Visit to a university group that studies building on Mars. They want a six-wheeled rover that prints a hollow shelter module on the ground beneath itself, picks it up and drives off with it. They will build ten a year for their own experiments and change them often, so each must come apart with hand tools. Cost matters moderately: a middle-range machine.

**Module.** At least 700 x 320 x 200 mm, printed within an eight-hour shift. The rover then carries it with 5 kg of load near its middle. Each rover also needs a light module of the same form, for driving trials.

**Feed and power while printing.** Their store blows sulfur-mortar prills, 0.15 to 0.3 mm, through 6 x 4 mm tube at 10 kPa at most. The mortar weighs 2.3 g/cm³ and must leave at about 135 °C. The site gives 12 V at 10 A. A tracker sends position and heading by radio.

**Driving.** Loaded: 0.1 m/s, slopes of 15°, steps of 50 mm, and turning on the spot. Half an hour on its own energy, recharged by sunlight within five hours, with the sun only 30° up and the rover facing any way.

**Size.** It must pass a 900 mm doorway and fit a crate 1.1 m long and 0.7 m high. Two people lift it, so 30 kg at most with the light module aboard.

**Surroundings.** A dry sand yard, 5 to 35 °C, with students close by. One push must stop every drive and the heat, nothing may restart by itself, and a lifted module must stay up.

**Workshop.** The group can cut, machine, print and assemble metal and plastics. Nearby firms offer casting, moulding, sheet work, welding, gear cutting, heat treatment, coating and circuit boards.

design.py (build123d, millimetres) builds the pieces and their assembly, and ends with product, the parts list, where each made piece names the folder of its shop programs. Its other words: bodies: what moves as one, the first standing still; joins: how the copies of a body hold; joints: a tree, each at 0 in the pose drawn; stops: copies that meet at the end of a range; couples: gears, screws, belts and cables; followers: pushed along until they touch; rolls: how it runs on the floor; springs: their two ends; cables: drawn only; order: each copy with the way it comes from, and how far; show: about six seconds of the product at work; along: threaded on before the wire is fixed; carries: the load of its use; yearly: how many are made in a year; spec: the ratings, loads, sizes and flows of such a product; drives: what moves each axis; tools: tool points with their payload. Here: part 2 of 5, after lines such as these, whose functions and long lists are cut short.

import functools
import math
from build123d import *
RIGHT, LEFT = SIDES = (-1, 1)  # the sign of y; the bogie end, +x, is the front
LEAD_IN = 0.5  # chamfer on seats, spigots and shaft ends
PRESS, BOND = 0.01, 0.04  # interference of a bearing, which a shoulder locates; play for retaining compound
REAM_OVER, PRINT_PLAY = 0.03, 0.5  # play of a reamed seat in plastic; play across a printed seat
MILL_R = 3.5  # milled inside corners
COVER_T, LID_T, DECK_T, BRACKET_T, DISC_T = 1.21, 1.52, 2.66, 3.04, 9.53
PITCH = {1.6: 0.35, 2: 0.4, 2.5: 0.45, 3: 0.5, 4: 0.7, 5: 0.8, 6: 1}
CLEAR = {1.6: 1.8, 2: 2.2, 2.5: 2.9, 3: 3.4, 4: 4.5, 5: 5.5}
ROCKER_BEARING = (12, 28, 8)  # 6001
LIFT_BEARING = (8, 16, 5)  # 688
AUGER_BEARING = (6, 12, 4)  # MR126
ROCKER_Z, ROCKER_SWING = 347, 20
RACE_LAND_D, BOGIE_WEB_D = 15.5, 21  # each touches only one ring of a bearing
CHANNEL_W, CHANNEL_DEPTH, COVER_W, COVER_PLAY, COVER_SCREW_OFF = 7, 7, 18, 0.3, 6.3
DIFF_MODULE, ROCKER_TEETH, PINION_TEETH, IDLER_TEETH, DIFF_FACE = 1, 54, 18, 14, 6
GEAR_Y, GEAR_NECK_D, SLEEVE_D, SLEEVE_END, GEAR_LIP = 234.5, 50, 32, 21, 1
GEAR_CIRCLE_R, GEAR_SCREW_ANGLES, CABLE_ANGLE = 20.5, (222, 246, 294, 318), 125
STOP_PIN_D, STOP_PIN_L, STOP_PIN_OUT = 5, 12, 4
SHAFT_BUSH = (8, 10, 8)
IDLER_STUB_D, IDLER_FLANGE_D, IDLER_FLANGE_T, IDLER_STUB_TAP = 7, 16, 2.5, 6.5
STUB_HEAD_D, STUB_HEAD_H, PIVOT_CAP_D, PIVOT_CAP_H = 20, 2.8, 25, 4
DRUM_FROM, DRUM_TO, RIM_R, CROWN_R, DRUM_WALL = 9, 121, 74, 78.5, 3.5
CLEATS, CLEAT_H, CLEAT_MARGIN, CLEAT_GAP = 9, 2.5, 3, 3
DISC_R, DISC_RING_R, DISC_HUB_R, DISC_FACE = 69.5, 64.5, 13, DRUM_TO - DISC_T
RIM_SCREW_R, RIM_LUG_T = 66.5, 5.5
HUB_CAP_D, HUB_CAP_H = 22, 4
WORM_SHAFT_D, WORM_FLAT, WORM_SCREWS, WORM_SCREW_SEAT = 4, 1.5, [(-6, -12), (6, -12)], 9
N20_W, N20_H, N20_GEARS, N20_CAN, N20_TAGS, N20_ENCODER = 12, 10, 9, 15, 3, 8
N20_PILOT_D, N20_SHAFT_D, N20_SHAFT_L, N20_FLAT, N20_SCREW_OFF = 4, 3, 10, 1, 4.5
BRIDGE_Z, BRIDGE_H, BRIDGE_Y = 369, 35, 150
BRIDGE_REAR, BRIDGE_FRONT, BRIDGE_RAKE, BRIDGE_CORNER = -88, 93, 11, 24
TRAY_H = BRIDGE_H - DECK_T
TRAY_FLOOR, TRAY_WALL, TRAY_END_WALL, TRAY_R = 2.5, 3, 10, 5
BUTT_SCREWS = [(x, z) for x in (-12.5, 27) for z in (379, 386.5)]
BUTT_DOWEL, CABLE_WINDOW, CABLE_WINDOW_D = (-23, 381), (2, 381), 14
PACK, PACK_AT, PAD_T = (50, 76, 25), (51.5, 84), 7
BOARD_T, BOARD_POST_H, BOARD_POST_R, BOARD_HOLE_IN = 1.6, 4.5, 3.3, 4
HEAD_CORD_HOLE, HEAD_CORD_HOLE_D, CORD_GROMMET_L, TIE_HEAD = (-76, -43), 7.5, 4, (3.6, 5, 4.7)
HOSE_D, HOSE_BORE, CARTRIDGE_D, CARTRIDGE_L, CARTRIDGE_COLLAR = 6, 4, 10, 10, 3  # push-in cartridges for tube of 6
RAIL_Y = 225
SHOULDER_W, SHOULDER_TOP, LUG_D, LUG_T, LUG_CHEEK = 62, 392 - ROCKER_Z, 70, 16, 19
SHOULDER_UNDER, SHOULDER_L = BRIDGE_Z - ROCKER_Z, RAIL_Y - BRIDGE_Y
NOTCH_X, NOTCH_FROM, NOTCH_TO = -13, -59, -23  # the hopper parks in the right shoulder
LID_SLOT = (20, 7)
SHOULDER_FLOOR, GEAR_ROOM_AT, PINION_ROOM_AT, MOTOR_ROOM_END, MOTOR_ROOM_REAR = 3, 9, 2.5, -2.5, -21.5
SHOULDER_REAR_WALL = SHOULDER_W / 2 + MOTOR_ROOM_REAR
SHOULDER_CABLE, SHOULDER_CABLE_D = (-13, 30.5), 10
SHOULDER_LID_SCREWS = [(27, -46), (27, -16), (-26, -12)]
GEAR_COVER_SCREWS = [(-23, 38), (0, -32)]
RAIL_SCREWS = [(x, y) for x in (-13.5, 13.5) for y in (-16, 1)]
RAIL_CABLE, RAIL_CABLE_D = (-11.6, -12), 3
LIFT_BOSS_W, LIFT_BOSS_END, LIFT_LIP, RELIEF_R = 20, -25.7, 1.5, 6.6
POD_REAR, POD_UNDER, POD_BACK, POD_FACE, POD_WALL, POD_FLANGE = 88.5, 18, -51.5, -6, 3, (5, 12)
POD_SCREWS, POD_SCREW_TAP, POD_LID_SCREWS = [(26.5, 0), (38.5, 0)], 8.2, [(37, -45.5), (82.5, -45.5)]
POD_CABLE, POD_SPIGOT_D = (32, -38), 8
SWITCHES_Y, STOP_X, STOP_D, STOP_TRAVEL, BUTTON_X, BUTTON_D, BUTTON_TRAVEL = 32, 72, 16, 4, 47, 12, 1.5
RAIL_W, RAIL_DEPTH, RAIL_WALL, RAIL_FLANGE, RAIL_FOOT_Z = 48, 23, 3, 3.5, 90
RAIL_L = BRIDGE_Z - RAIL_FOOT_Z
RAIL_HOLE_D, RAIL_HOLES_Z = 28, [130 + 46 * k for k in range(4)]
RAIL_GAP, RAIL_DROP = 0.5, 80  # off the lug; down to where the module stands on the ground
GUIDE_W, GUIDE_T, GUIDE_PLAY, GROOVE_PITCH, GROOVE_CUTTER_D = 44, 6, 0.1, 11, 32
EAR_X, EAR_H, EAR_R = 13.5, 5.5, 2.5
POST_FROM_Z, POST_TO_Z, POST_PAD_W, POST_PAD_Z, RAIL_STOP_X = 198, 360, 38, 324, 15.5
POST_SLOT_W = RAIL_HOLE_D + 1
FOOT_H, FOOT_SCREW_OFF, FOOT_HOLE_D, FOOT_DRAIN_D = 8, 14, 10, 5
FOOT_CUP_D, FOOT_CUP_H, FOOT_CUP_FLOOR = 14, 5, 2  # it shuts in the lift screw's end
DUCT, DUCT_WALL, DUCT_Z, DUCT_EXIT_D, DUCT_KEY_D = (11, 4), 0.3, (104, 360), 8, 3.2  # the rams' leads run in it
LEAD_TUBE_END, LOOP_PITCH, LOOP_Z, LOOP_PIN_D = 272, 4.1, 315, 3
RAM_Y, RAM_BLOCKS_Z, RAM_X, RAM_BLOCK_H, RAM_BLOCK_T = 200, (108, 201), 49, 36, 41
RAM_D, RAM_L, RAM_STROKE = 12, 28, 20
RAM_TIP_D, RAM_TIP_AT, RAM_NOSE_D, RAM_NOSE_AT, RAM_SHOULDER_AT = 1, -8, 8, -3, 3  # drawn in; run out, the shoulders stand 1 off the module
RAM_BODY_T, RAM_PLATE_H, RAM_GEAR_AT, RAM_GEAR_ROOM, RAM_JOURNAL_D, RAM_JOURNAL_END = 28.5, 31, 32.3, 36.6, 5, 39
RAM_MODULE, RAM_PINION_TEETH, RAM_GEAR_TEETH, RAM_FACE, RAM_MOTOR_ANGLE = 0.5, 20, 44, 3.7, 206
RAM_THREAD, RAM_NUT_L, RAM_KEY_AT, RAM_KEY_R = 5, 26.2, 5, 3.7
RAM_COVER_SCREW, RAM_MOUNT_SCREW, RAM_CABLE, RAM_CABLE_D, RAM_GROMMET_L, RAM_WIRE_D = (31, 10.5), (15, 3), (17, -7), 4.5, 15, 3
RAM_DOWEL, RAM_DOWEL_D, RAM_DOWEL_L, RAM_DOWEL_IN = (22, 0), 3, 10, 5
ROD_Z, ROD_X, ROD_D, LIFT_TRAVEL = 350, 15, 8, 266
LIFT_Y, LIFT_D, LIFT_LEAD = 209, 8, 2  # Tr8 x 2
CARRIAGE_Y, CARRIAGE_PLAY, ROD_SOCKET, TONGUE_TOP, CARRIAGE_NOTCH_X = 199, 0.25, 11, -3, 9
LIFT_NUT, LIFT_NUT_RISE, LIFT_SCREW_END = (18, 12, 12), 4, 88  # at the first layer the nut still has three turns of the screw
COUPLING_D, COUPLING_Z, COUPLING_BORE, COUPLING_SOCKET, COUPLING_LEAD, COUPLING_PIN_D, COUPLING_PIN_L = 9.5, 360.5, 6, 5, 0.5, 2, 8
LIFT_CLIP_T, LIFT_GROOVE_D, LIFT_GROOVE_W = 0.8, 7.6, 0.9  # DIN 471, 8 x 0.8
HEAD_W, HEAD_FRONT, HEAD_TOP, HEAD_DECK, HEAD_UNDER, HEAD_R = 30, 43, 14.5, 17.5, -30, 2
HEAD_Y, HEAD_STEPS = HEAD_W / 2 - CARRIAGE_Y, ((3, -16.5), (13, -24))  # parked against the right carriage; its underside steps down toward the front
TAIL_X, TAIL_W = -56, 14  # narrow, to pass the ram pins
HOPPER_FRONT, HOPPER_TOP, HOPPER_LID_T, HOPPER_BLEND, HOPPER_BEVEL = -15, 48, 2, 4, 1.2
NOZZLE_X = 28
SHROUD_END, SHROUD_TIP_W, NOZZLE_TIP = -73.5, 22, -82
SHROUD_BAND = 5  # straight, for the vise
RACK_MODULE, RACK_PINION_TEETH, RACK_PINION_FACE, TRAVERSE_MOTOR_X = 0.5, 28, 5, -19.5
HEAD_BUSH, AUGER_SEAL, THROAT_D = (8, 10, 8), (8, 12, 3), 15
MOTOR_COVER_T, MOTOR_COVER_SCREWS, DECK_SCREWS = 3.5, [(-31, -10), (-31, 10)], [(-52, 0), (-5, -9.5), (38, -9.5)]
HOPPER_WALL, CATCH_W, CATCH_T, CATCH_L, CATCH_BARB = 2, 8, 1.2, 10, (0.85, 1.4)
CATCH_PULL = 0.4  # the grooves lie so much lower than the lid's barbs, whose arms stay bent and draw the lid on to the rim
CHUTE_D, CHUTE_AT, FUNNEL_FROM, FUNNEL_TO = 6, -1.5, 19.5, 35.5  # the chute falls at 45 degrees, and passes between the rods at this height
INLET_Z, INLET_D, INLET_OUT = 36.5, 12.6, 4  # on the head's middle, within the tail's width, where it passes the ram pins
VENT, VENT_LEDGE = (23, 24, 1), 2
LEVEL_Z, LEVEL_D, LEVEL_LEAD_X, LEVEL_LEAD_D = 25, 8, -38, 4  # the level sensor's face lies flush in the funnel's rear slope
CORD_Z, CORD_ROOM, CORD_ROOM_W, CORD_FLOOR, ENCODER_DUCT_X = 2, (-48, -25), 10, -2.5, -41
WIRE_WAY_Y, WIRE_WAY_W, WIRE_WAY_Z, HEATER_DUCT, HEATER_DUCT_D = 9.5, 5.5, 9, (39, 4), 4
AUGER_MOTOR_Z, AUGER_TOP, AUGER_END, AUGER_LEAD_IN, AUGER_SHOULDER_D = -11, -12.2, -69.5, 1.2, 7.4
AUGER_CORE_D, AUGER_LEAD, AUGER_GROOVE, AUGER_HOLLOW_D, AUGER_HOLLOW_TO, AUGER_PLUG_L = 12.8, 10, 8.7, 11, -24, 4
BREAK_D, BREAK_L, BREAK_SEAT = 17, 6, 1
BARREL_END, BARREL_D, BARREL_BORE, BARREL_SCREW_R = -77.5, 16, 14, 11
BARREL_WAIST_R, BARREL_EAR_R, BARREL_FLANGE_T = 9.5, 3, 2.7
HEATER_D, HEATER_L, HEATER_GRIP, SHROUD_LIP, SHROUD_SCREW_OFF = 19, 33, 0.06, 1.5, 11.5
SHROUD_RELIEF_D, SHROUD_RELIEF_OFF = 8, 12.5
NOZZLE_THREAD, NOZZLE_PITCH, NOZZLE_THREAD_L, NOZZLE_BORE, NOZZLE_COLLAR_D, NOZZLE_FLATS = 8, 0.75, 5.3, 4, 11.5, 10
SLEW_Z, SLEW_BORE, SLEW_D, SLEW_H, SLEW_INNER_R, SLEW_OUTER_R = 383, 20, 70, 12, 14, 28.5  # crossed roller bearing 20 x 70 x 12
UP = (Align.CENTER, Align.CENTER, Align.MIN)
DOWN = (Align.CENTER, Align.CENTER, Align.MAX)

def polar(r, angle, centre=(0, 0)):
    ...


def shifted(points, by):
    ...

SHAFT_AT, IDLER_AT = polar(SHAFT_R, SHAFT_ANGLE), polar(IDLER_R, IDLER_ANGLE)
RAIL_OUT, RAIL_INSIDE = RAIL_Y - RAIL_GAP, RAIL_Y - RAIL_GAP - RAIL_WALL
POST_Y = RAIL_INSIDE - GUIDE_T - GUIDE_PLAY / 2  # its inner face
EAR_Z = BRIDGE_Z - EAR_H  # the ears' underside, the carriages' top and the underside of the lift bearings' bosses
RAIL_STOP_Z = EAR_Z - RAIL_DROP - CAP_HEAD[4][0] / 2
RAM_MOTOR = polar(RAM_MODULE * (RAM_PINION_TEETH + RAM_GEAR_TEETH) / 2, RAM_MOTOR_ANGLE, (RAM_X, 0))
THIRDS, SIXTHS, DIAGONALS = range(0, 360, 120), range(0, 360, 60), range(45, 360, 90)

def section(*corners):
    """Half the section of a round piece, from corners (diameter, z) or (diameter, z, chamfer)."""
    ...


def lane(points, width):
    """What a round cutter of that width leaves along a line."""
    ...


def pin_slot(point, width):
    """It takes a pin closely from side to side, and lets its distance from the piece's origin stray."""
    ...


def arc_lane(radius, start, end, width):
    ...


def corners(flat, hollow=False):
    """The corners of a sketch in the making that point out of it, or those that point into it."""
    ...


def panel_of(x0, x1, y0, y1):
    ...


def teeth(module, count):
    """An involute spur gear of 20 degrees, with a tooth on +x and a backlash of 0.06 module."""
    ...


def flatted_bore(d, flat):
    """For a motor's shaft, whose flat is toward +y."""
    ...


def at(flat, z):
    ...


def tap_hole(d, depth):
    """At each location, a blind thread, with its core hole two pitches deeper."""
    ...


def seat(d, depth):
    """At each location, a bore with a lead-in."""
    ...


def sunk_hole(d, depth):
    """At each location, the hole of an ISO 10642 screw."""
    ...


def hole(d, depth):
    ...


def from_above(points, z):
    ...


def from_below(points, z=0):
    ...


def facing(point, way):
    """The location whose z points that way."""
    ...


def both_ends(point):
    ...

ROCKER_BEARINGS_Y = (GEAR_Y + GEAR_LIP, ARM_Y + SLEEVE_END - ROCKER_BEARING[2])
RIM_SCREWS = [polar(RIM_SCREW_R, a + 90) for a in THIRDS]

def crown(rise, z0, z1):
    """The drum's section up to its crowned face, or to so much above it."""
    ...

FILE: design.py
def make_wheel_drum():
    middle, step, ledge = (DRUM_FROM + DRUM_TO) / 2, 360 / CLEATS, DISC_FACE - RIM_LUG_T
    rows = (((middle + CLEAT_GAP / 2, DRUM_TO - CLEAT_MARGIN), 90), ((DRUM_FROM + CLEAT_MARGIN, middle - CLEAT_GAP / 2), 90 + step / 2))
    with BuildPart() as drum:
        revolve(crown(0, DRUM_FROM, DRUM_TO))
        for span, turn in rows:
            cleat = Solid.revolve(crown(CLEAT_H, *span).face(), step / 2, Axis.Z)
            with PolarLocations(0, CLEATS, turn - step / 4):
                add(cleat)
        revolve(crown(-DRUM_WALL, DRUM_FROM + 4, ledge), mode=Mode.SUBTRACT)
        with from_below([(0, 0)], DRUM_FROM):
            hole(2 * DISC_R, 4)
            hole(2 * DISC_RING_R + 2, DRUM_TO)
        with from_above([(0, 0)], DRUM_TO):
            seat(2 * DISC_R + PRINT_PLAY, DISC_T)
        with from_above(RIM_SCREWS, DISC_FACE):
            Cylinder(4, RIM_LUG_T, align=DOWN)
            hole(CLEAR[3] + PRINT_PLAY / 2, RIM_LUG_T)
    return drum.part


def make_hub_cap():
    """A domed screw; it is tightened with a pin spanner."""
    with BuildPart() as cap:
        revolve(section((0, -7.5), (5, -7.5, 0.5), (5, -1.5), (3.8, -1.5), (3.8, 0), (HUB_CAP_D, 0), (HUB_CAP_D, HUB_CAP_H), (0, HUB_CAP_H)))
        fillet(cap.edges().group_by(Axis.Z)[-1], HUB_CAP_H - 1)
        with from_above(both_ends((5.5, 0)), HUB_CAP_H):
            hole(1.5, 2)
    return cap.part


# Shoulders and rails: +y is up, +z points outboard

LIFT_AT = LIFT_Y - RAIL_Y
SHOULDER_LID_AT, SHOULDER_LID_END = SHOULDER_TOP - LID_T, -1
LIFT_MOTOR_SCREWS = [facing((x, SHOULDER_UNDER, LIFT_AT + y), (0, -1, 0)) for x, y in WORM_SCREWS]
LIFT_BEARING_Z = EAR_Z + LIFT_LIP
SIDE_PLANE = Plane((0, 0, 0), x_dir=(1, 0, 0), z_dir=(0, -1, 0))  # its x and y are a shoulder's x and z


def lug_outline():
    with BuildSketch() as flat:
        Circle(LUG_D / 2)
        add(panel_of(-SHOULDER_W / 2, SHOULDER_W / 2, 0, SHOULDER_TOP))
        fillet(corners(flat, hollow=True), 7)
    return flat.sketch


def plan_cut(flat, y0, y1):
    """Takes a shape, given by x and z, out of a shoulder between two heights."""
    extrude(Pos(0, y1, 0) * (SIDE_PLANE * flat), y1 - y0, dir=(0, -1, 0), mode=Mode.SUBTRACT)


def hopper_notch():
    with BuildSketch() as flat:
        add(panel_of(-SHOULDER_W, NOTCH_X, NOTCH_FROM, NOTCH_TO))
        fillet(flat.vertices(), MILL_R)
    return flat.sketch


def pod_face(points):
    """On a shoulder's rear face, at points given by y and z."""
    return Locations(*[facing((-SHOULDER_W / 2, y, z), (-1, 0, 0)) for y, z in points])


def shoulder(s):
    under, floor, boss, reach = SHOULDER_UNDER, SHOULDER_UNDER + SHOULDER_FLOOR, EAR_Z - ROCKER_Z, RAIL_W / 2 + RAIL_GAP
    with BuildPart() as block:
        extrude(at(lug_outline(), -LUG_CHEEK), LUG_CHEEK + LUG_T)
        extrude(panel_of(-SHOULDER_W / 2, SHOULDER_W / 2, under, SHOULDER_TOP), -SHOULDER_L)
        extrude(panel_of(-LIFT_BOSS_W / 2, LIFT_BOSS_W / 2, boss, under), LIFT_BOSS_END)
        # the rail's way, on both sides of the lift bearing's boss
        with BuildSketch(mode=Mode.PRIVATE) as rail_way:
            for way in SIDES:
                add(panel_of(*sorted((way * (LIFT_BOSS_W / 2 + RELIEF_R), way * reach)), -LUG_CHEEK - 1, 0))
                add(lane([(way * (LIFT_BOSS_W / 2 + RELIEF_R), z) for z in (-RELIEF_R, LIFT_BOSS_END)], 2 * RELIEF_R))
            with Locations(*both_ends((reach - 3.9, -5))):  # reliefs for the rail's corners
                Circle(RELIEF_R)
        plan_cut(rail_way.sketch, -LUG_D, under)
        plan_cut(panel_of(-reach, reach, LIFT_BOSS_END, 0), -LUG_D, boss)
        # the room of the lift motor, the cross shaft and the cables, under a lid
        flank = [(MOTOR_ROOM_REAR, -21), (NOTCH_X + 1.5, -21), (NOTCH_X + 1.5, -58)] if s == RIGHT else [(MOTOR_ROOM_REAR, -58)]
        with BuildSketch(mode=Mode.PRIVATE) as room:
            Polygon((-8.5, -SHOULDER_L - 9), (23.5, -SHOULDER_L - 9), (23.5, -9), (11, -9), (11, MOTOR_ROOM_END), (MOTOR_ROOM_REAR, MOTOR_ROOM_END), *flank, (-8.5, -58), align=None)
            fillet(corners(room), 2.5)
        plan_cut(room.sketch, floor, SHOULDER_TOP)
        plan_cut(panel_of(-SHOULDER_W, SHOULDER_W, -SHOULDER_L - 1, SHOULDER_LID_END), SHOULDER_LID_AT, SHOULDER_TOP)
        if s == RIGHT:
            plan_cut(hopper_notch(), under, SHOULDER_TOP)
        with Locations(*[facing((x, SHOULDER_LID_AT, z), (0, 1, 0)) for x, z in SHOULDER_LID_SCREWS]):
            tap_hole(2.5, 5.5)
        with Locations(*LIFT_MOTOR_SCREWS):
            hole(2, SHOULDER_FLOOR)
        with Locations(facing((RAIL_CABLE[0], floor, RAIL_CABLE[1]), (0, 1, 0))):
            hole(RAIL_CABLE_D, SHOULDER_FLOOR)
        with Locations(facing((0, floor, LIFT_AT), (0, 1, 0))):
            hole(LIFT_BEARING[1] - PRESS, floor - boss - LIFT_LIP)
            hole(LIFT_BEARING[1] - 2.5, floor - boss)
        # the room of the gears
        with BuildSketch(Plane.XY.offset(GEAR_ROOM_AT)):
            Circle(DIFF_MODULE * (ROCKER_TEETH + 3.6) / 2)
        extrude(amount=LUG_T, mode=Mode.SUBTRACT)
        Cylinder(RACE_LAND_D / 2, ROCKER_BEARINGS_Y[0] - RAIL_Y, align=UP)
        with BuildSketch(Plane.XY.offset(PINION_ROOM_AT)):
            for centre, count in ((SHAFT_AT, PINION_TEETH), (IDLER_AT, IDLER_TEETH))[: 1 + (s == LEFT)]:
                with Locations(centre):
                    Circle(DIFF_MODULE * (count + 3.4) / 2)
            add(arc_lane(GEAR_CIRCLE_R, CABLE_ANGLE - ROCKER_SWING, CABLE_ANGLE + ROCKER_SWING, 8))
            add(lane([polar(GEAR_CIRCLE_R + 1, CABLE_ANGLE), SHOULDER_CABLE], SHOULDER_CABLE_D + 1))
        extrude(amount=LUG_T, mode=Mode.SUBTRACT)
        extrude(at(arc_lane(GEAR_CIRCLE_R, 270.3 - ROCKER_SWING, 269.7 + ROCKER_SWING, STOP_PIN_D + 0.2), GEAR_ROOM_AT), -STOP_PIN_OUT, mode=Mode.SUBTRACT)
        for centre, d, depth in ((SHOULDER_CABLE, SHOULDER_CABLE_D, 8), (SHAFT_AT, SHAFT_BUSH[1], 14.5), (IDLER_AT, IDLER_FLANGE_D, IDLER_FLANGE_T))[: 2 + (s == LEFT)]:
            with from_above([centre], PINION_ROOM_AT):
                hole(d, depth)
        if s == LEFT:
            with from_below([IDLER_AT], MOTOR_ROOM_END):
                sunk_hole(3, IDLER_FLANGE_T + 1)
            with pod_face(POD_SCREWS):
                tap_hole(4, POD_SCREW_TAP)
            with pod_face([POD_CABLE]):
                hole(POD_SPIGOT_D + PRINT_PLAY, SHOULDER_REAR_WALL)
        with from_above([(0, 0)], LUG_T):
            hole(ROCKER_BEARING[0], LUG_T)
        with from_above(RAIL_SCREWS, GEAR_ROOM_AT):
            hole(4, GEAR_ROOM_AT)
        with from_above(GEAR_COVER_SCREWS, LUG_T):
            tap_hole(2.5, 5.5)
        # the face that meets the bridge
        with from_below(shifted(BUTT_SCREWS, (0, -ROCKER_Z)), -SHOULDER_L):
            tap_hole(4, 11.5)
        with from_below(shifted([BUTT_DOWEL], (0, -ROCKER_Z)), -SHOULDER_L):
            hole(2.98, 4)
    return block.part


def make_right_shoulder():
    return shoulder(RIGHT)


def make_left_shoulder():
    return mirror(shoulder(LEFT), Plane.YZ)


def shoulder_lid(s):
    """Its x and y are the right shoulder's x and z."""
    with BuildPart() as lid:
        with BuildSketch():
            add(panel_of(-SHOULDER_W / 2, SHOULDER_W / 2, -SHOULDER_L + 0.1, SHOULDER_LID_END - 0.1))
            with Locations((4, -SHOULDER_L + 6)):
                SlotOverall(*LID_SLOT, mode=Mode.SUBTRACT)
            if s == RIGHT:
                add(hopper_notch(), mode=Mode.SUBTRACT)
        extrude(amount=LID_T)
        with from_above(SHOULDER_LID_SCREWS, LID_T):
            hole(CLEAR[2.5], LID_T)
    return lid.part


def make_right_shoulder_lid():
    return shoulder_lid(RIGHT)


def make_left_shoulder_lid():
    return shoulder_lid(LEFT)


def make_gear_cover():
    with BuildPart() as cover:
        extrude(lug_outline(), COVER_T)
        with from_above([(0, 0)], COVER_T):
            hole(GEAR_NECK_D + 1, COVER_T)
        with from_above(GEAR_COVER_SCREWS, COVER_T):
            hole(CLEAR[2.5], COVER_T)
    return cover.part


POD_FRONT = SHOULDER_W / 2
SWITCH_HOLES = ((STOP_X, STOP_D), (BUTTON_X, BUTTON_D))


def make_switch_pod():
    """In the left shoulder's frame. A blow on the stop pulls on the two screws, and presses the inboard end on the shoulder."""
    with BuildPart() as pod:
        extrude(at(panel_of(POD_FRONT, POD_REAR, POD_UNDER, SHOULDER_LID_AT), POD_BACK), POD_FACE - POD_BACK)
        fillet(pod.edges().filter_by(Axis.Y).group_by(Axis.X)[-1], POD_WALL)
        extrude(at(panel_of(POD_FRONT, POD_FRONT + POD_FLANGE[0], POD_UNDER, SHOULDER_LID_AT), POD_FACE), POD_FLANGE[1])
        with BuildSketch(mode=Mode.PRIVATE) as room:
            add(panel_of(POD_FRONT + POD_WALL, POD_REAR - POD_WALL, POD_BACK + POD_WALL, POD_FACE - POD_WALL))
            with Locations(*POD_LID_SCREWS):
                Rectangle(7, 7, mode=Mode.SUBTRACT)
        plan_cut(room.sketch, POD_UNDER + POD_WALL, SHOULDER_TOP)
        with Locations(facing((POD_FRONT + POD_WALL, *POD_CABLE), (1, 0, 0))):
            Cylinder(POD_SPIGOT_D / 2, POD_WALL + SHOULDER_REAR_WALL, align=DOWN)
            hole(POD_SPIGOT_D - 2.5, POD_WALL + SHOULDER_REAR_WALL)
        with Locations(*[facing((POD_FRONT + POD_FLANGE[0], y, z), (1, 0, 0)) for y, z in POD_SCREWS]):
            hole(CLEAR[4], POD_FLANGE[0])
        with Locations(*[facing((x, SHOULDER_LID_AT, z), (0, 1, 0)) for x, z in POD_LID_SCREWS]):
            hole(3.5, 5.5)
        for x, d in SWITCH_HOLES:
            with from_above([(x, SWITCHES_Y)], POD_FACE):
                hole(d + PRINT_PLAY, POD_WALL)
    return pod.part


def make_pod_lid():
    """Its x and y are the pod's x and z."""
    with BuildPart() as lid:
        with BuildSketch() as flat:
            add(panel_of(POD_FRONT + 0.2, POD_REAR, POD_BACK, POD_FACE))
            fillet(flat.vertices().group_by(Axis.X)[-1], POD_WALL)
        extrude(amount=LID_T)
        with from_above(POD_LID_SCREWS, LID_T):
            hole(CLEAR[2.5], LID_T)
    return lid.part


FOOT_SCREWS, RAIL_STOPS = both_ends((FOOT_SCREW_OFF, FOOT_H / 2)), both_ends((RAIL_STOP_X, RAIL_STOP_Z - ROCKER_Z))
RAIL_HALF, GROOVE_W = RAIL_W / 2 - RAIL_FLANGE, GUIDE_T + GUIDE_PLAY  # half the width between the flanges
GROOVES = ((-RAIL_WALL, RAIL_L + 1), (-RAIL_WALL - GROOVE_PITCH, ROD_Z + TONGUE_TOP + 1 - RAIL_FOOT_Z))  # the post's and the carriage's: outer flank, and where its full depth ends


def rail_fork():
    """The web is open where the post's pad passes."""
    with BuildSketch() as flat:
        add(panel_of(-POST_PAD_W / 2 - 0.3, POST_PAD_W / 2 + 0.3, POST_PAD_Z - MILL_R - RAIL_FOOT_Z, RAIL_L + 10))
        fillet(flat.vertices(), MILL_R)
    return flat.sketch


def at_blocks(point):
    """On the rail, at each end of each ram block."""
    return [p for z in RAM_BLOCKS_Z for p in shifted(both_ends(point), (0, z - RAIL_FOOT_Z))]


def make_rail():
    """It hangs by its ears on the carriage, and sinks with it until they land on the post's stop screw; then the carriage runs on down inside it."""
    with BuildPart() as rail:
        extrude(panel_of(-RAIL_W / 2, RAIL_W / 2, 0, RAIL_L), -RAIL_DEPTH)
        with BuildSketch(Plane.XY.offset(-RAIL_WALL)) as channel:
            add(panel_of(-RAIL_HALF, RAIL_HALF, -2 * EAR_R, RAIL_L - EAR_H))
            fillet(channel.vertices(), EAR_R)
            add(panel_of(-EAR_X, EAR_X, 0, RAIL_L))
        extrude(amount=-RAIL_DEPTH, mode=Mode.SUBTRACT)
        for flank, end in GROOVES:
            with BuildSketch(Plane.XY.offset(flank)) as groove:
                add(panel_of(-GUIDE_W / 2, GUIDE_W / 2, -GROOVE_CUTTER_D, end + GROOVE_CUTTER_D / 2))
                fillet(groove.vertices(), GROOVE_CUTTER_D / 2)
            extrude(amount=-GROOVE_W, mode=Mode.SUBTRACT)
        extrude(rail_fork(), -RAIL_WALL, mode=Mode.SUBTRACT)
        with from_above([(0, z - RAIL_FOOT_Z) for z in RAIL_HOLES_Z], 0):
            hole(RAIL_HOLE_D, RAIL_WALL)
        with from_below(at_blocks(RAM_MOUNT_SCREW), -RAIL_WALL):
            sunk_hole(4, RAIL_WALL)
        with from_above(at_blocks(RAM_CABLE), 0):
            hole(RAM_CABLE_D, RAIL_WALL)
        with from_above(FOOT_SCREWS, 0):
            hole(3, RAIL_WALL)
    return rail.part


def post_slot():
    """Behind the rail's holes and open below, so that no edge of the post closes on a finger in them."""
    return lane([(0, z - ROCKER_Z) for z in (RAIL_HOLES_Z[-1] + 1, POST_FROM_Z)], POST_SLOT_W)


def make_rail_post():
    """A fork, screwed to the lug about the rocker's pivot; 91 of it stay in the lowered rail."""
    half, face = (GUIDE_W - GUIDE_PLAY) / 2, POST_Y - RAIL_Y
    with BuildPart() as post:
        with BuildSketch(Plane.XY.offset(face)) as flat:
            add(panel_of(-half, half, POST_FROM_Z - ROCKER_Z, POST_TO_Z - ROCKER_Z))
            chamfer(flat.vertices(), 1)
            add(post_slot(), mode=Mode.SUBTRACT)
        extrude(amount=GUIDE_T)
        extrude(panel_of(-POST_PAD_W / 2, POST_PAD_W / 2, POST_PAD_Z - ROCKER_Z, POST_TO_Z - ROCKER_Z), face)
        with from_below(RAIL_SCREWS, face):
            sunk_hole(4, -face)
        with from_below(RAIL_STOPS, face):
            hole(4, GUIDE_T)
        hole(STUB_HEAD_D + 0.1, STUB_HEAD_H + 0.2)
    return post.part


def make_rail_foot():
    """Closes the rail and stops the carriage. While the machine drives, the lift screw's end stands in its cup, which sand drains from."""
    half, depth = RAIL_HALF - 0.1, FOOT_H + FOOT_CUP_H
    with BuildPart() as foot:
        extrude(at(panel_of(-half, half, 0, FOOT_H), -RAIL_WALL), RAIL_WALL - RAIL_DEPTH)
        with Locations(facing((0, FOOT_H, LIFT_Y - RAIL_OUT), (0, 1, 0))):
            Cylinder(FOOT_CUP_D / 2, depth, align=DOWN)
            seat(FOOT_HOLE_D, depth - FOOT_CUP_FLOOR)
            hole(FOOT_DRAIN_D, depth)
        with from_below(FOOT_SCREWS, -RAIL_DEPTH):
            hole(6, 3)
            hole(CLEAR[3], RAIL_DEPTH)
    return foot.part


DUCT_X, DUCT_Y, DUCT_L = DUCT[0] / 2 - RAIL_HALF, RAIL_Y + RAIL_CABLE[1], DUCT_Z[1] - DUCT_Z[0]
LOOP_PIN_X = RAIL_CABLE[0] - 1.5 * LOOP_PITCH
DUCT_HOLES = (([(0, RAM_BLOCKS_Z[1] + RAM_CABLE[1] - DUCT_Z[0])], DUCT_EXIT_D, DUCT_WALL),
              ([(0, z + RAM_MOUNT_SCREW[1] - DUCT_Z[0]) for z in RAM_BLOCKS_Z], DUCT_KEY_D, DUCT[1]),
              (both_ends((DUCT_X - LOOP_PIN_X, LOOP_Z - DUCT_Z[0])), LOOP_PIN_D, DUCT[1]))  # places, size and depth


def make_lead_duct():
    """Bonded to the rail's rear flange, it keeps the rams' leads from the carriage and the screw. They come down a tube that hangs from the shoulder
    and never leaves the duct, turn up in a bight that rolls as the rail moves, and hang over a pin. A key passes it to the ram blocks' screws."""
    with BuildPart() as duct:
        with BuildSketch(Plane.XZ):
            Rectangle(*DUCT)
            Rectangle(*[size - 2 * DUCT_WALL for size in DUCT], mode=Mode.SUBTRACT)
        extrude(amount=-DUCT_L)
        for points, d, depth in DUCT_HOLES:
            with from_above(points, DUCT[1] / 2):
                hole(d, depth)
    return duct.part


# Ram blocks: z = 0 is the face toward the module

RAM_PLATE_TOP = RAM_BODY_T + LID_T
RAM_AXES, RAM_MOTORS, RAM_DOWELS = both_ends((RAM_X, 0)), both_ends(RAM_MOTOR), both_ends(RAM_DOWEL)
RAM_MOTOR_SCREWS = [(x, y + way * N20_SCREW_OFF) for x, y in RAM_MOTORS for way in SIDES]
RAM_WIRE = (RAM_MOTOR[0] - 6.5, RAM_MOTOR[1])


def make_ram_body():
    with BuildPart() as body:
        extrude(lane(RAM_AXES, RAM_BLOCK_H), RAM_BODY_T)
        Box(RAIL_W + 0.2, RAM_BLOCK_H, RAIL_OUT - RAM_Y, align=UP, mode=Mode.SUBTRACT)
        with from_above(RAM_AXES, RAM_BODY_T):
            seat(RAM_D, RAM_BODY_T)
        with from_above(RAM_MOTORS, RAM_BODY_T):
            hole(16, N20_GEARS + N20_CAN + N20_TAGS + 0.3)
        for points, d in ((both_ends(RAM_MOUNT_SCREW), CLEAR[4]), (both_ends(RAM_CABLE), RAM_CABLE_D + 0.5), (RAM_DOWELS[:1], RAM_DOWEL_D + 0.02)):
            with from_above(points, RAM_BODY_T):
                hole(d, RAM_BODY_T)
        extrude(pin_slot(RAM_DOWEL, RAM_DOWEL_D + 0.02), RAM_BODY_T, mode=Mode.SUBTRACT)
        with from_below(both_ends(RAM_COVER_SCREW)):
            hole(6, 16)
            hole(CLEAR[3], RAM_BODY_T)
        with from_below(shifted(FOOT_SCREWS, (0, RAIL_FOOT_Z - RAM_BLOCKS_Z[0])), RAIL_OUT - RAM_Y):  # room for the tips of the foot's screws
            hole(CLEAR[3], 1.5)
        with Locations(*[facing((x, -RAM_BLOCK_H / 2, RAM_KEY_AT), (0, -1, 0)) for x, _ in RAM_AXES]):
            hole(3, RAM_BLOCK_H / 2)
    return body.part


def make_ram_plate():
    """Carries both motors, and the collars of the ram screws. Its pilots, its dowel hole and its dowel slot are cut in one set-up, and hold the gears' centres to 0.05."""
    holes = ((RAM_AXES, RAM_THREAD + 0.3), (RAM_MOTORS, N20_PILOT_D + 0.02), (RAM_DOWELS[:1], RAM_DOWEL_D + 0.02), (RAM_MOTOR_SCREWS, CLEAR[1.6]), (both_ends(RAM_WIRE), RAM_WIRE_D),
             (both_ends(RAM_COVER_SCREW), CLEAR[3]), (both_ends(RAM_MOUNT_SCREW), CLEAR[4]), (both_ends(RAM_CABLE), RAM_CABLE_D + 0.5))
    with BuildPart() as plate:
        extrude(lane(RAM_AXES, RAM_PLATE_H), LID_T)
        for points, d in holes:
            with from_above(points, LID_T):
                hole(d, LID_T)
        extrude(pin_slot(RAM_DOWEL, RAM_DOWEL_D + 0.02), LID_T, mode=Mode.SUBTRACT)
    return plate.part

def make_ram_cover():
    with BuildPart() as cover:
        extrude(at(lane(RAM_AXES, RAM_BLOCK_H), RAM_BODY_T), RAM_BLOCK_T - RAM_BODY_T)
        extrude(lane(RAM_AXES, RAM_PLATE_H + 0.3), RAM_PLATE_TOP, mode=Mode.SUBTRACT)
        with BuildSketch():
            with Locations(*RAM_AXES):
                Circle(RAM_MODULE * (RAM_GEAR_TEETH + 5) / 2)
            with Locations(*RAM_MOTORS):
                Circle(7)
            add(lane(both_ends((RAM_MOTOR[0] - 3, RAM_CABLE[1])), CHANNEL_W))
        extrude(amount=RAM_GEAR_ROOM, mode=Mode.SUBTRACT)
        for points, d in ((RAM_AXES, RAM_JOURNAL_D), (RAM_MOTORS, N20_SHAFT_D + 1)):
            with from_below(points, RAM_GEAR_ROOM):
                hole(d, RAM_JOURNAL_END + 0.5 - RAM_GEAR_ROOM)
        with from_below(RAM_DOWELS, RAM_PLATE_TOP):
            hole(RAM_DOWEL_D - 0.02, RAM_DOWEL_IN + 0.6)
        with from_below(both_ends(RAM_COVER_SCREW), RAM_PLATE_TOP):
            tap_hole(3, 7)
        with from_below(both_ends(RAM_MOUNT_SCREW), RAM_PLATE_TOP):
            tap_hole(4, 7.1)
    return cover.part


def make_ram_pin():
    """The nut of its screw. A set screw runs in the keyway and ends the stroke both ways."""
    d = RAM_D - 0.05
    with BuildPart() as pin:
        revolve(section((0, RAM_TIP_AT), (RAM_TIP_D, RAM_TIP_AT), (RAM_NOSE_D, RAM_NOSE_AT), (RAM_NOSE_D, RAM_SHOULDER_AT), (d, RAM_SHOULDER_AT, 0.2), (d, RAM_L, LEAD_IN), (0, RAM_L)))
        with from_above([(0, 0)], RAM_L):
            tap_hole(RAM_THREAD, RAM_NUT_L)
        with BuildSketch(Plane.XZ.offset(RAM_KEY_R)):
            add(lane([(0, RAM_KEY_AT), (0, RAM_KEY_AT + RAM_STROKE)], 3.1))
        extrude(amount=RAM_D, mode=Mode.SUBTRACT)
    return pin.part


RAM_THREAD_SPAN = (RAM_L - RAM_NUT_L + 1.5 * PITCH[RAM_THREAD], RAM_L - 0.5)


def make_ram_screw():
    collar, land, d = RAM_PLATE_TOP + 0.05, RAM_GEAR_ROOM - 0.05, RAM_JOURNAL_D - 0.04
    with BuildPart() as screw:
        revolve(section((0, RAM_THREAD_SPAN[0]), (RAM_THREAD, RAM_THREAD_SPAN[0], 0.7), (RAM_THREAD, collar), (10, collar), (10, RAM_GEAR_AT), (8, RAM_GEAR_AT),
                        (8, land), (d, land), (d, RAM_JOURNAL_END, 0.3), (0, RAM_JOURNAL_END)))
        extrude(at(teeth(RAM_MODULE, RAM_GEAR_TEETH), RAM_GEAR_AT), RAM_FACE)
    return screw.part


def make_ram_pinion():
    with BuildPart() as pinion:
        extrude(teeth(RAM_MODULE, RAM_PINION_TEETH), RAM_FACE)
        extrude(flatted_bore(N20_SHAFT_D, N20_FLAT), RAM_FACE, mode=Mode.SUBTRACT)
    return pinion.part


# Gantry

ROD_END = CARRIAGE_Y + ROD_SOCKET
CARRIAGE_T, TONGUE_AT = POST_Y - CARRIAGE_PLAY - CARRIAGE_Y, POST_Y - GROOVE_PITCH - CARRIAGE_Y
CARRIAGE_ABOVE, CARRIAGE_BELOW = EAR_Z - ROD_Z, ROD_Z - LIFT_TRAVEL + RAIL_DROP - RAIL_FOOT_Z - FOOT_H
RODS = both_ends((ROD_X, 0))


def make_carriage():
    """Two tongues run in the rail's grooves. z = 0 is its inboard face, and y = 0 the height of the rods."""
    half, tongue, screw = RAIL_HALF - CARRIAGE_PLAY, (GUIDE_W - GUIDE_PLAY) / 2, LIFT_Y - CARRIAGE_Y
    with BuildPart() as carriage:
        with BuildSketch() as body:
            add(panel_of(-half, half, -CARRIAGE_BELOW, CARRIAGE_ABOVE))
            chamfer(body.vertices().group_by(Axis.Y)[-1], EAR_R)
        extrude(amount=CARRIAGE_T)
        with BuildSketch(Plane.XY.offset(TONGUE_AT)):
            Polygon((-tongue, -CARRIAGE_BELOW), (tongue, -CARRIAGE_BELOW), (tongue, TONGUE_TOP), (half, TONGUE_TOP + 6), (-half, TONGUE_TOP + 6), (-tongue, TONGUE_TOP), align=None)
        extrude(amount=GUIDE_T)
        with Locations((0, 0, screw - (COUPLING_D + 1) / 2)):  # the way of the screw and its coupling
            Box(COUPLING_D + 1, 3 * CARRIAGE_BELOW, CARRIAGE_T, align=UP, mode=Mode.SUBTRACT)
        with BuildSketch(Plane.XY.offset(screw - LIFT_NUT[1] / 2 - 0.1)):
            with Locations((0, LIFT_NUT_RISE)):
                RectangleRounded(LIFT_NUT[0] + 0.2, LIFT_NUT[2] + 0.06, 2.5)
        extrude(amount=CARRIAGE_T, mode=Mode.SUBTRACT)
        with from_above(both_ends((half, 0)), TONGUE_AT + GUIDE_T):  # the lead duct passes one notch, the rail's stop screw the other
            Box(2 * (half - CARRIAGE_NOTCH_X), 3 * CARRIAGE_BELOW, CARRIAGE_T, align=UP, mode=Mode.SUBTRACT)
        with from_below(RODS):
            hole(ROD_D + 0.02, CARRIAGE_T)
        with Locations(*[facing((x, CARRIAGE_ABOVE, ROD_SOCKET / 2), (0, 1, 0)) for x, _ in RODS]):
            hole(3, CARRIAGE_ABOVE)
    return carriage.part


def make_guide_rod():
    with BuildPart() as rod:
        Cylinder(ROD_D / 2, 2 * ROD_END)
    return rod.part


COUPLING_SHOULDER = LIFT_BEARING_Z - COUPLING_Z
COUPLING_GROOVE = COUPLING_SHOULDER + LIFT_BEARING[2]
COUPLING_L, COUPLING_PIN = COUPLING_GROOVE + LIFT_GROOVE_W + 0.8, facing((COUPLING_D / 2, 0, COUPLING_SOCKET / 2), (1, 0, 0))


def make_lift_coupling():
    """Hangs the lift screw, on a cross pin, in the shoulder's bearing. The motor's shaft slips into it, and takes no thrust."""
    d = LIFT_BEARING[0] - 0.01
    with BuildPart() as coupling:
        revolve(section((COUPLING_BORE + 0.02, 0), (COUPLING_D, 0, LEAD_IN), (COUPLING_D, COUPLING_SHOULDER), (d, COUPLING_SHOULDER), (d, COUPLING_GROOVE), (LIFT_GROOVE_D, COUPLING_GROOVE),
                        (LIFT_GROOVE_D, COUPLING_GROOVE + LIFT_GROOVE_W), (d, COUPLING_GROOVE + LIFT_GROOVE_W), (d, COUPLING_L, 0.2), (0, COUPLING_L), (0, COUPLING_SOCKET),
                        (COUPLING_BORE + 0.02, COUPLING_SOCKET)))
        extrude(flatted_bore(WORM_SHAFT_D, WORM_FLAT), COUPLING_L, mode=Mode.SUBTRACT)
        with from_above([(0, 0)], COUPLING_L):
            hole(WORM_SHAFT_D + 0.5, COUPLING_LEAD)
        with Locations(COUPLING_PIN):
            hole(COUPLING_PIN_D - 0.02, COUPLING_D)
    return coupling.part


HEAD_REAR, (COVER_FRONT, HEAD_BELLY) = -HEAD_FRONT, HEAD_STEPS[0]
HOPPER_X, HOPPER_L = (HEAD_REAR + HOPPER_FRONT) / 2, HOPPER_FRONT - HEAD_REAR
HOPPER_ROOM, HOPPER_RIM = (HOPPER_L - 2 * HOPPER_WALL, HEAD_W - 2 * HOPPER_WALL), HOPPER_TOP - HOPPER_LID_T
CATCH_Y = (HOPPER_ROOM[1] - PRINT_PLAY) / 2
OUTLET = (CHUTE_AT - FUNNEL_FROM - 0.8 * CHUTE_D, HOPPER_FRONT - HOPPER_WALL)
FUNNEL_RUN, FUNNEL_RISE = OUTLET[0] - HEAD_REAR - HOPPER_WALL, FUNNEL_TO - FUNNEL_FROM  # of its rear slope
LEVEL = facing((OUTLET[0] - (LEVEL_Z - FUNNEL_FROM) * FUNNEL_RUN / FUNNEL_RISE, 0, LEVEL_Z), (FUNNEL_RISE, 0, FUNNEL_RUN))
LEVEL_BACK = LEVEL * Pos(0, 0, -LEVEL_D)
N20_BODY = N20_GEARS + N20_CAN
RACK_PINION_R, RACK_PITCH_Z = RACK_MODULE * RACK_PINION_TEETH / 2, RACK_MODULE - ROD_D / 2
TRAVERSE_MOTOR_Z, TRAVERSE_MOTOR_END = RACK_PITCH_Z - RACK_PINION_R, TRAVERSE_MOTOR_X - N20_BODY - N20_ENCODER
PINION_ROOM_X = (TRAVERSE_MOTOR_X, TRAVERSE_MOTOR_X + N20_SHAFT_L + 1)
AUGER_LIP, BREAK_Z = AUGER_MOTOR_Z - 1, HEAD_UNDER + BREAK_SEAT - BREAK_L
AUGER_BEARING_Z = AUGER_LIP - AUGER_BEARING[2]
THROAT_TOP = AUGER_BEARING_Z - AUGER_SEAL[2]
BARREL_TOP, FLANGE_UNDER = BREAK_Z + BREAK_SEAT, BREAK_Z + BREAK_SEAT - BARREL_FLANGE_T
HEATER_Z, BARREL_TURN = SHROUD_END + SHROUD_LIP, 45
BARREL_SCREWS = [polar(BARREL_SCREW_R, BARREL_TURN + a, (NOZZLE_X, 0)) for a in (90, 270)]
INLET = facing((HEAD_REAR - INLET_OUT, 0, INLET_Z), (-1, 0, 0))
SHROUD_SCREWS, SHROUD_RELIEFS = [[(NOZZLE_X + way * off, way * off) for way in SIDES] for off in (SHROUD_SCREW_OFF, SHROUD_RELIEF_OFF)]


def on_chute(z):
    """On the chute's axis at that height, looking up it."""
    return facing((CHUTE_AT - z, 0, z), (-1, 0, 1))


CHUTE_MOUTH, CHUTE_L = on_chute(HEAD_TOP + CHUTE_D / 2), math.sqrt(2) * (NOZZLE_X - 3.5 - CHUTE_AT + HEAD_TOP + CHUTE_D / 2)


def head_plan():
    with BuildSketch() as flat:
        Rectangle(2 * HEAD_FRONT, HEAD_W)
        add(panel_of(TAIL_X, 0, -TAIL_W / 2, TAIL_W / 2))
        fillet(corners(flat), HEAD_R)
        fillet(corners(flat, hollow=True), MILL_R)
    return flat.sketch


def pocket(x0, x1, width, radius=2.5):
    with BuildSketch() as flat:
        with Locations(((x0 + x1) / 2, 0)):
            RectangleRounded(x1 - x0, width, radius)
    return flat.sketch


def hopper_barbs():
    """The barbs of the hopper's lid, or their grooves; z = 0 is the rim."""
    out, up = CATCH_BARB
    with BuildSketch(Plane.YZ) as barbs:
        with Locations(*both_ends((CATCH_Y, CATCH_BARB[1] - CATCH_L))):
            Polygon((-out, 0), (0, -up), (out, 0), (0, up), align=None)
    return barbs.sketch


def traverse_rooms():
    """For the pinion, for the motor, and through to the rack: outline and ceiling."""
    return ((pocket(*PINION_ROOM_X, 2 * RACK_PINION_R + 2.4), -HEAD_BUSH[1] / 2 - 1),
            (panel_of(TAIL_X, PINION_ROOM_X[0] + 3, -N20_H / 2 - 0.05, N20_H / 2 + 0.05), TRAVERSE_MOTOR_Z + N20_W / 2),
            (pocket(*PINION_ROOM_X, 2 * RACK_PINION_R - 1), RACK_PITCH_Z + 1))


def make_head_body():
    """The heat sink of the throat and both motors: 9 W keep it near 60 C. The straight chute is rodded from the hopper."""
    with BuildPart() as head:
        extrude(at(head_plan(), HEAD_UNDER), HEAD_TOP - HEAD_UNDER)
        for x, z in HEAD_STEPS:
            extrude(at(panel_of(TAIL_X, x, -HEAD_W, HEAD_W), z), HEAD_UNDER, mode=Mode.SUBTRACT)
        with Locations(*[facing((x, HEAD_W / 2, 0), (0, 1, 0)) for x, _ in RODS]):
            hole(HEAD_BUSH[1], HEAD_W)
        # traverse motor and its pinion, from below
        for flat, ceiling in traverse_rooms():
            extrude(at(flat, ceiling), HEAD_UNDER, mode=Mode.SUBTRACT)
        with from_below(MOTOR_COVER_SCREWS, HEAD_BELLY):
            tap_hole(3, 7.5)
        # auger motor, bearing and seal, throat and chute
        extrude(at(pocket(NOZZLE_X - N20_H / 2 - 0.15, NOZZLE_X + N20_H / 2 + 0.15, N20_W + 7, 3.3), AUGER_MOTOR_Z), HEAD_TOP - AUGER_MOTOR_Z, mode=Mode.SUBTRACT)
        with from_below([(NOZZLE_X, 0)], HEAD_UNDER):
            hole(BREAK_D + 0.05, BREAK_SEAT)
            hole(THROAT_D, THROAT_TOP - HEAD_UNDER)
            hole(AUGER_BEARING[1] - PRESS, AUGER_LIP - HEAD_UNDER)
            hole(N20_H + 0.2, AUGER_MOTOR_Z - HEAD_UNDER)
        with Locations(CHUTE_MOUTH):
            hole(CHUTE_D, CHUTE_L)
        with from_below(BARREL_SCREWS + SHROUD_SCREWS, HEAD_UNDER):
            tap_hole(2.5, 6)
        # wire ways, under the hopper's deck
        extrude(at(pocket(*CORD_ROOM, CORD_ROOM_W), CORD_FLOOR), HEAD_TOP - CORD_FLOOR, mode=Mode.SUBTRACT)
        extrude(at(lane([(CORD_ROOM[1] - 8, 0), (CORD_ROOM[1], WIRE_WAY_Y), (NOZZLE_X + 4, WIRE_WAY_Y), HEATER_DUCT], WIRE_WAY_W), WIRE_WAY_Z), HEAD_TOP, mode=Mode.SUBTRACT)
        with from_above([HEATER_DUCT], WIRE_WAY_Z):
            hole(HEATER_DUCT_D, WIRE_WAY_Z - HEAD_UNDER)
        with from_above([(ENCODER_DUCT_X, 0)], CORD_FLOOR):
            hole(5, 3)
        with Locations(facing((TAIL_X, 0, CORD_Z), (-1, 0, 0))):
            hole(HEAD_CORD_HOLE_D, CORD_ROOM[0] + 2 - TAIL_X)
        with from_above(DECK_SCREWS, HEAD_TOP):
            tap_hole(3, 5.8)
    return head.part


def make_motor_cover():
    """Holds the traverse motor up in its slot, between two ribs, and hoods the pinion."""
    rib_w = N20_H - PRINT_PLAY
    with BuildPart() as cover:
        with BuildSketch(Plane.XY.offset(HEAD_BELLY)):
            add(head_plan())
            add(panel_of(COVER_FRONT - PRINT_PLAY, HEAD_FRONT, -HEAD_W, HEAD_W), mode=Mode.SUBTRACT)
        extrude(amount=-MOTOR_COVER_T)
        extrude(at(pocket(PINION_ROOM_X[0] + 1.4, PINION_ROOM_X[1], 2 * RACK_PINION_R - 1), HEAD_BELLY), TRAVERSE_MOTOR_Z - RACK_PINION_R - 1.2 - HEAD_BELLY, mode=Mode.SUBTRACT)
        extrude(at(panel_of(TRAVERSE_MOTOR_X + 0.1, TRAVERSE_MOTOR_X + 1.4, -rib_w / 2, rib_w / 2), HEAD_BELLY), (N20_W - N20_PILOT_D - PRINT_PLAY) / 2)
        extrude(at(panel_of(TAIL_X, TRAVERSE_MOTOR_END - 0.3, -rib_w / 2, rib_w / 2), HEAD_BELLY), N20_W - PRINT_PLAY)
        with from_below(MOTOR_COVER_SCREWS, HEAD_BELLY - MOTOR_COVER_T):
            sunk_hole(3, MOTOR_COVER_T)
    return cover.part


def make_hopper():
    """With the deck that closes the head. Whenever the level sensor calls, the store's loader blows prills of 0.15 to 0.3 in, with 9 litres of air a minute and 10 kPa at most."""
    with BuildPart() as hopper:
        with BuildSketch(Plane.XZ) as flank:
            Polygon((TAIL_X, HEAD_TOP), (HEAD_FRONT, HEAD_TOP), (HEAD_FRONT, HEAD_DECK), (HOPPER_FRONT, HEAD_DECK), (HOPPER_FRONT, HOPPER_RIM), (HEAD_REAR, HOPPER_RIM),
                    (HEAD_REAR, HEAD_DECK), (TAIL_X, HEAD_DECK), align=None)
            fillet(max(corners(flank, hollow=True), key=lambda corner: corner.X), HOPPER_BLEND)
        extrude(amount=HEAD_W / 2, both=True)
        front = hopper.edges().filter_by_position(Axis.X, HOPPER_FRONT, HEAD_FRONT).filter_by_position(Axis.Z, HEAD_DECK, HOPPER_RIM - 1)
        chamfer([edge for edge in front if abs(edge.center().Y) > 1 or edge.center().X > HEAD_FRONT - 1], HOPPER_BEVEL)
        extrude(at(head_plan(), HEAD_TOP), HOPPER_TOP, mode=Mode.INTERSECT)
        # room, funnel and chute
        with Locations((HOPPER_X, 0, FUNNEL_TO)):
            Box(*HOPPER_ROOM, HOPPER_TOP, align=UP, mode=Mode.SUBTRACT)
        with BuildSketch(Plane((HOPPER_X, 0, FUNNEL_TO))):
            Rectangle(*HOPPER_ROOM)
        with BuildSketch(Plane((sum(OUTLET) / 2, 0, FUNNEL_FROM))):
            Rectangle(OUTLET[1] - OUTLET[0], CHUTE_D + 1)
        loft(ruled=True, mode=Mode.SUBTRACT)
        with Locations(on_chute(FUNNEL_FROM + 0.4 * CHUTE_D)):
            hole(CHUTE_D, 3 * CHUTE_D)
        with Locations(LEVEL):
            hole(LEVEL_D + PRINT_PLAY / 2, LEVEL_D)
        with Locations(INLET):
            Cylinder(INLET_D / 2, CARTRIDGE_L + 1, align=DOWN)
            hole(CARTRIDGE_D, CARTRIDGE_L)
            hole(HOSE_BORE + PRINT_PLAY, CARTRIDGE_L + 1)
        extrude(Pos(HOPPER_X, 0, HOPPER_RIM - CATCH_PULL) * hopper_barbs(), CATCH_W / 2 + PRINT_PLAY, both=True, mode=Mode.SUBTRACT)
        with Locations((HEAD_REAR, 0, HOPPER_RIM)):  # for a fingernail
            Box(HOPPER_WALL, 10, 1.5, align=DOWN, mode=Mode.SUBTRACT)
        # underside
        with from_below([(LEVEL_LEAD_X, 0)], HEAD_TOP):
            hole(LEVEL_LEAD_D, LEVEL_BACK.position.Z + LEVEL_LEAD_D / 2 - HEAD_TOP)
        extrude(at(panel_of(NOZZLE_X - 2.5, NOZZLE_X + 2.5, -N20_W / 2, WIRE_WAY_Y), HEAD_TOP), 1.8, mode=Mode.SUBTRACT)
        with Locations((NOZZLE_X, 0, HEAD_DECK)):  # holds the auger's motor down
            Box(N20_H - 2, 4.5, HEAD_DECK - AUGER_MOTOR_Z - N20_BODY, align=DOWN)
        with from_above(DECK_SCREWS, HEAD_DECK):
            sunk_hole(3, HEAD_DECK - HEAD_TOP)
    return hopper.part


def make_hopper_lid():
    """Two ribs locate it, and two sprung arms hold it: about 13 N pull it off. The loader's air leaves through 380 mm2 of filter at 0.3 kPa, and lifts it with 6 N
    if the filter is blind. Lid and filter are changed as one."""
    with BuildPart() as lid:
        with BuildSketch():
            RectangleRounded(HOPPER_L, HEAD_W, HEAD_R)
        extrude(amount=HOPPER_LID_T)
        with Locations(*both_ends(((HOPPER_ROOM[0] - PRINT_PLAY - CATCH_T) / 2, 0))):
            Box(CATCH_T, 2 * CATCH_Y, 3, align=DOWN)
        with Locations(*[(0, s * (CATCH_Y - CATCH_T / 2)) for s in SIDES]):
            Box(CATCH_W, CATCH_T, CATCH_L, align=DOWN)
        extrude(hopper_barbs(), CATCH_W / 2, both=True)
        with from_above([(0, 0)], HOPPER_LID_T):
            Box(VENT[0] + PRINT_PLAY, VENT[1] + PRINT_PLAY, VENT[2], align=DOWN, mode=Mode.SUBTRACT)
            Box(VENT[0] - 2 * VENT_LEDGE, VENT[1] - 2 * VENT_LEDGE, HOPPER_LID_T, align=DOWN, mode=Mode.SUBTRACT)
    return lid.part


SHROUD_POCKET_Z = HEATER_Z + HEATER_L - 1


def barrel_flange(play=0):
    """A lozenge with an ear for each screw, along y."""
    waist, slope = BARREL_WAIST_R + play, math.asin((BARREL_WAIST_R - BARREL_EAR_R) / BARREL_SCREW_R)
    wide, long = waist / math.cos(slope), waist / math.sin(slope)
    with BuildSketch() as flat:
        Polygon((wide, 0), (0, long), (-wide, 0), (0, -long), align=None)
        fillet(flat.vertices().filter_by_position(Axis.X, -1, 1), BARREL_EAR_R + play)
        fillet(flat.vertices().filter_by_position(Axis.Y, -1, 1), waist)
    return flat.sketch


def make_head_shroud():
    """The tapered tip. It keeps fingers off the heater, and carries nothing."""
    band = HEAD_UNDER - SHROUD_BAND
    with BuildPart() as shroud:
        with BuildSketch(Plane((NOZZLE_X, 0, band))):
            Rectangle(HEAD_W, HEAD_W)
        with BuildSketch(Plane((NOZZLE_X, 0, SHROUD_END))):
            Rectangle(SHROUD_TIP_W, SHROUD_TIP_W)
        loft(ruled=True)
        with from_above([(NOZZLE_X, 0)], HEAD_UNDER):
            Box(HEAD_W, HEAD_W, SHROUD_BAND, align=DOWN)
            hole(HEATER_D + 1, HEAD_UNDER - HEATER_Z)
            hole(BARREL_D + 1, HEAD_UNDER - SHROUD_END)
        with BuildSketch(Plane.XY.offset(HEAD_UNDER)):  # for the barrel's flange and the heater's leads
            with Locations((NOZZLE_X, 0)):
                add(barrel_flange(0.6), rotation=BARREL_TURN)
            add(lane([(NOZZLE_X, 0), HEATER_DUCT], HEATER_DUCT_D + 1))
        extrude(amount=SHROUD_POCKET_Z - HEAD_UNDER, mode=Mode.SUBTRACT)
        with from_above(SHROUD_SCREWS, HEAD_UNDER):
            hole(CLEAR[2.5], SHROUD_BAND)
        with from_above(SHROUD_RELIEFS, band):  # two corners, for the screws' heads
            hole(SHROUD_RELIEF_D, band - SHROUD_END)
    return shroud.part


BARREL_FLOOR = AUGER_END - 0.3
BARREL_THREAD_TO = BARREL_FLOOR - 0.3 * (BARREL_BORE - NOZZLE_THREAD)


def make_extruder_barrel():
    """It hangs under the ceramic heat break by two screws. The heater's leads pass the waist of its flange."""
    with BuildPart() as barrel:
        extrude(at(barrel_flange(), FLANGE_UNDER), BARREL_FLANGE_T)
        revolve(section((0, FLANGE_UNDER), (BARREL_D, FLANGE_UNDER), (BARREL_D, BARREL_END, 2), (0, BARREL_END)))
        revolve(section((0, BARREL_TOP), (BREAK_D + 0.1, BARREL_TOP), (BREAK_D + 0.1, BREAK_Z), (BARREL_BORE, BREAK_Z), (BARREL_BORE, BARREL_FLOOR), (NOZZLE_THREAD, BARREL_THREAD_TO),
                        (NOZZLE_THREAD, BARREL_END), (0, BARREL_END)), mode=Mode.SUBTRACT)
        with from_above([(0, way * BARREL_SCREW_R) for way in SIDES], BARREL_TOP):
            hole(CLEAR[2.5], BARREL_FLANGE_T)
    return barrel.part


AUGER_D, AUGER_JOURNAL_D, FLIGHT_TOP = BARREL_BORE - 0.1, AUGER_BEARING[0] - 0.02, THROAT_TOP - 0.5
AUGER_START = FLIGHT_TOP + AUGER_LEAD / 2  # the groove's lower flank at +x, clear of the flight's top


def make_auger():
    """A right-handed square flight under a plain stem. The stem runs in a lip seal and a ball bearing, whose inner ring takes the thrust, 23 N at most, from its shoulder;
    the motor's shaft slips into it, and only turns it. It is hollow, so that it leads little heat up. It spreads the prills 0.6 thick over 34 of wall at 150 C:
    packed to 60 per cent they stay there 2.3 s at 0.2 cm3 a second, and melt in 2. That is a bead of 4 x 2 at 25 mm a second."""
    groove = Solid.sweep((Plane.XZ * panel_of(AUGER_CORE_D / 2, AUGER_D / 2 + 0.5, 0, AUGER_GROOVE)).face(),
                         Edge.make_helix(AUGER_LEAD, AUGER_LEAD, AUGER_D / 2), is_frenet=True)
    with BuildPart() as auger:
        revolve(section((0, AUGER_END), (AUGER_D, AUGER_END), (AUGER_D, FLIGHT_TOP), (AUGER_SEAL[0], FLIGHT_TOP), (AUGER_SEAL[0], AUGER_BEARING_Z - LEAD_IN),
                        (AUGER_SHOULDER_D, AUGER_BEARING_Z), (AUGER_JOURNAL_D, AUGER_BEARING_Z), (AUGER_JOURNAL_D, AUGER_TOP, 0.3), (0, AUGER_TOP)))
        for k in range(math.ceil((AUGER_START + AUGER_GROOVE - AUGER_END) / AUGER_LEAD)):
            add(Pos(0, 0, AUGER_START - (k + 1) * AUGER_LEAD) * groove, mode=Mode.SUBTRACT)
        revolve(section((0, AUGER_END), (AUGER_HOLLOW_D, AUGER_END), (AUGER_HOLLOW_D, AUGER_HOLLOW_TO), (0, AUGER_HOLLOW_TO + 0.3 * AUGER_HOLLOW_D)), mode=Mode.SUBTRACT)
        extrude(flatted_bore(N20_SHAFT_D, N20_FLAT), AUGER_HOLLOW_TO, mode=Mode.SUBTRACT)
        with from_above([(0, 0)], AUGER_TOP):
            hole(N20_SHAFT_D + 0.5, AUGER_LEAD_IN)
    return auger.part


NOZZLE_TOP, NOZZLE_NECK = BARREL_END + NOZZLE_THREAD_L, (NOZZLE_THREAD - 1.1, 1.5)


def make_nozzle():
    (neck_d, neck_l), under = NOZZLE_NECK, BARREL_END - 2.5
    with BuildPart() as nozzle:
        revolve(section((NOZZLE_BORE, NOZZLE_TOP, 1.2), (NOZZLE_THREAD, NOZZLE_TOP, LEAD_IN), (NOZZLE_THREAD, BARREL_END + neck_l), (neck_d, BARREL_END + neck_l), (neck_d, BARREL_END),
                        (NOZZLE_COLLAR_D, BARREL_END), (NOZZLE_COLLAR_D, under), (NOZZLE_BORE + 2, NOZZLE_TIP), (NOZZLE_BORE, NOZZLE_TIP)))
        with Locations(*both_ends((NOZZLE_FLATS / 2 + 2, 0))):
            Box(4, NOZZLE_COLLAR_D, -NOZZLE_TIP, align=DOWN, mode=Mode.SUBTRACT)
    return nozzle.part


# Bridge: z = 0 is its underside

RAKE = BRIDGE_RAKE / TRAY_H
SLEW_SCREWS = [polar(SLEW_OUTER_R, a) for a in THIRDS]
SWIVEL_SCREWS = [polar(SLEW_INNER_R, a) for a in SIXTHS]
PACKS = [(PACK_AT[0], s * PACK_AT[1]) for s in SIDES]
BOARD_Z = BRIDGE_Z + TRAY_FLOOR + BOARD_POST_H
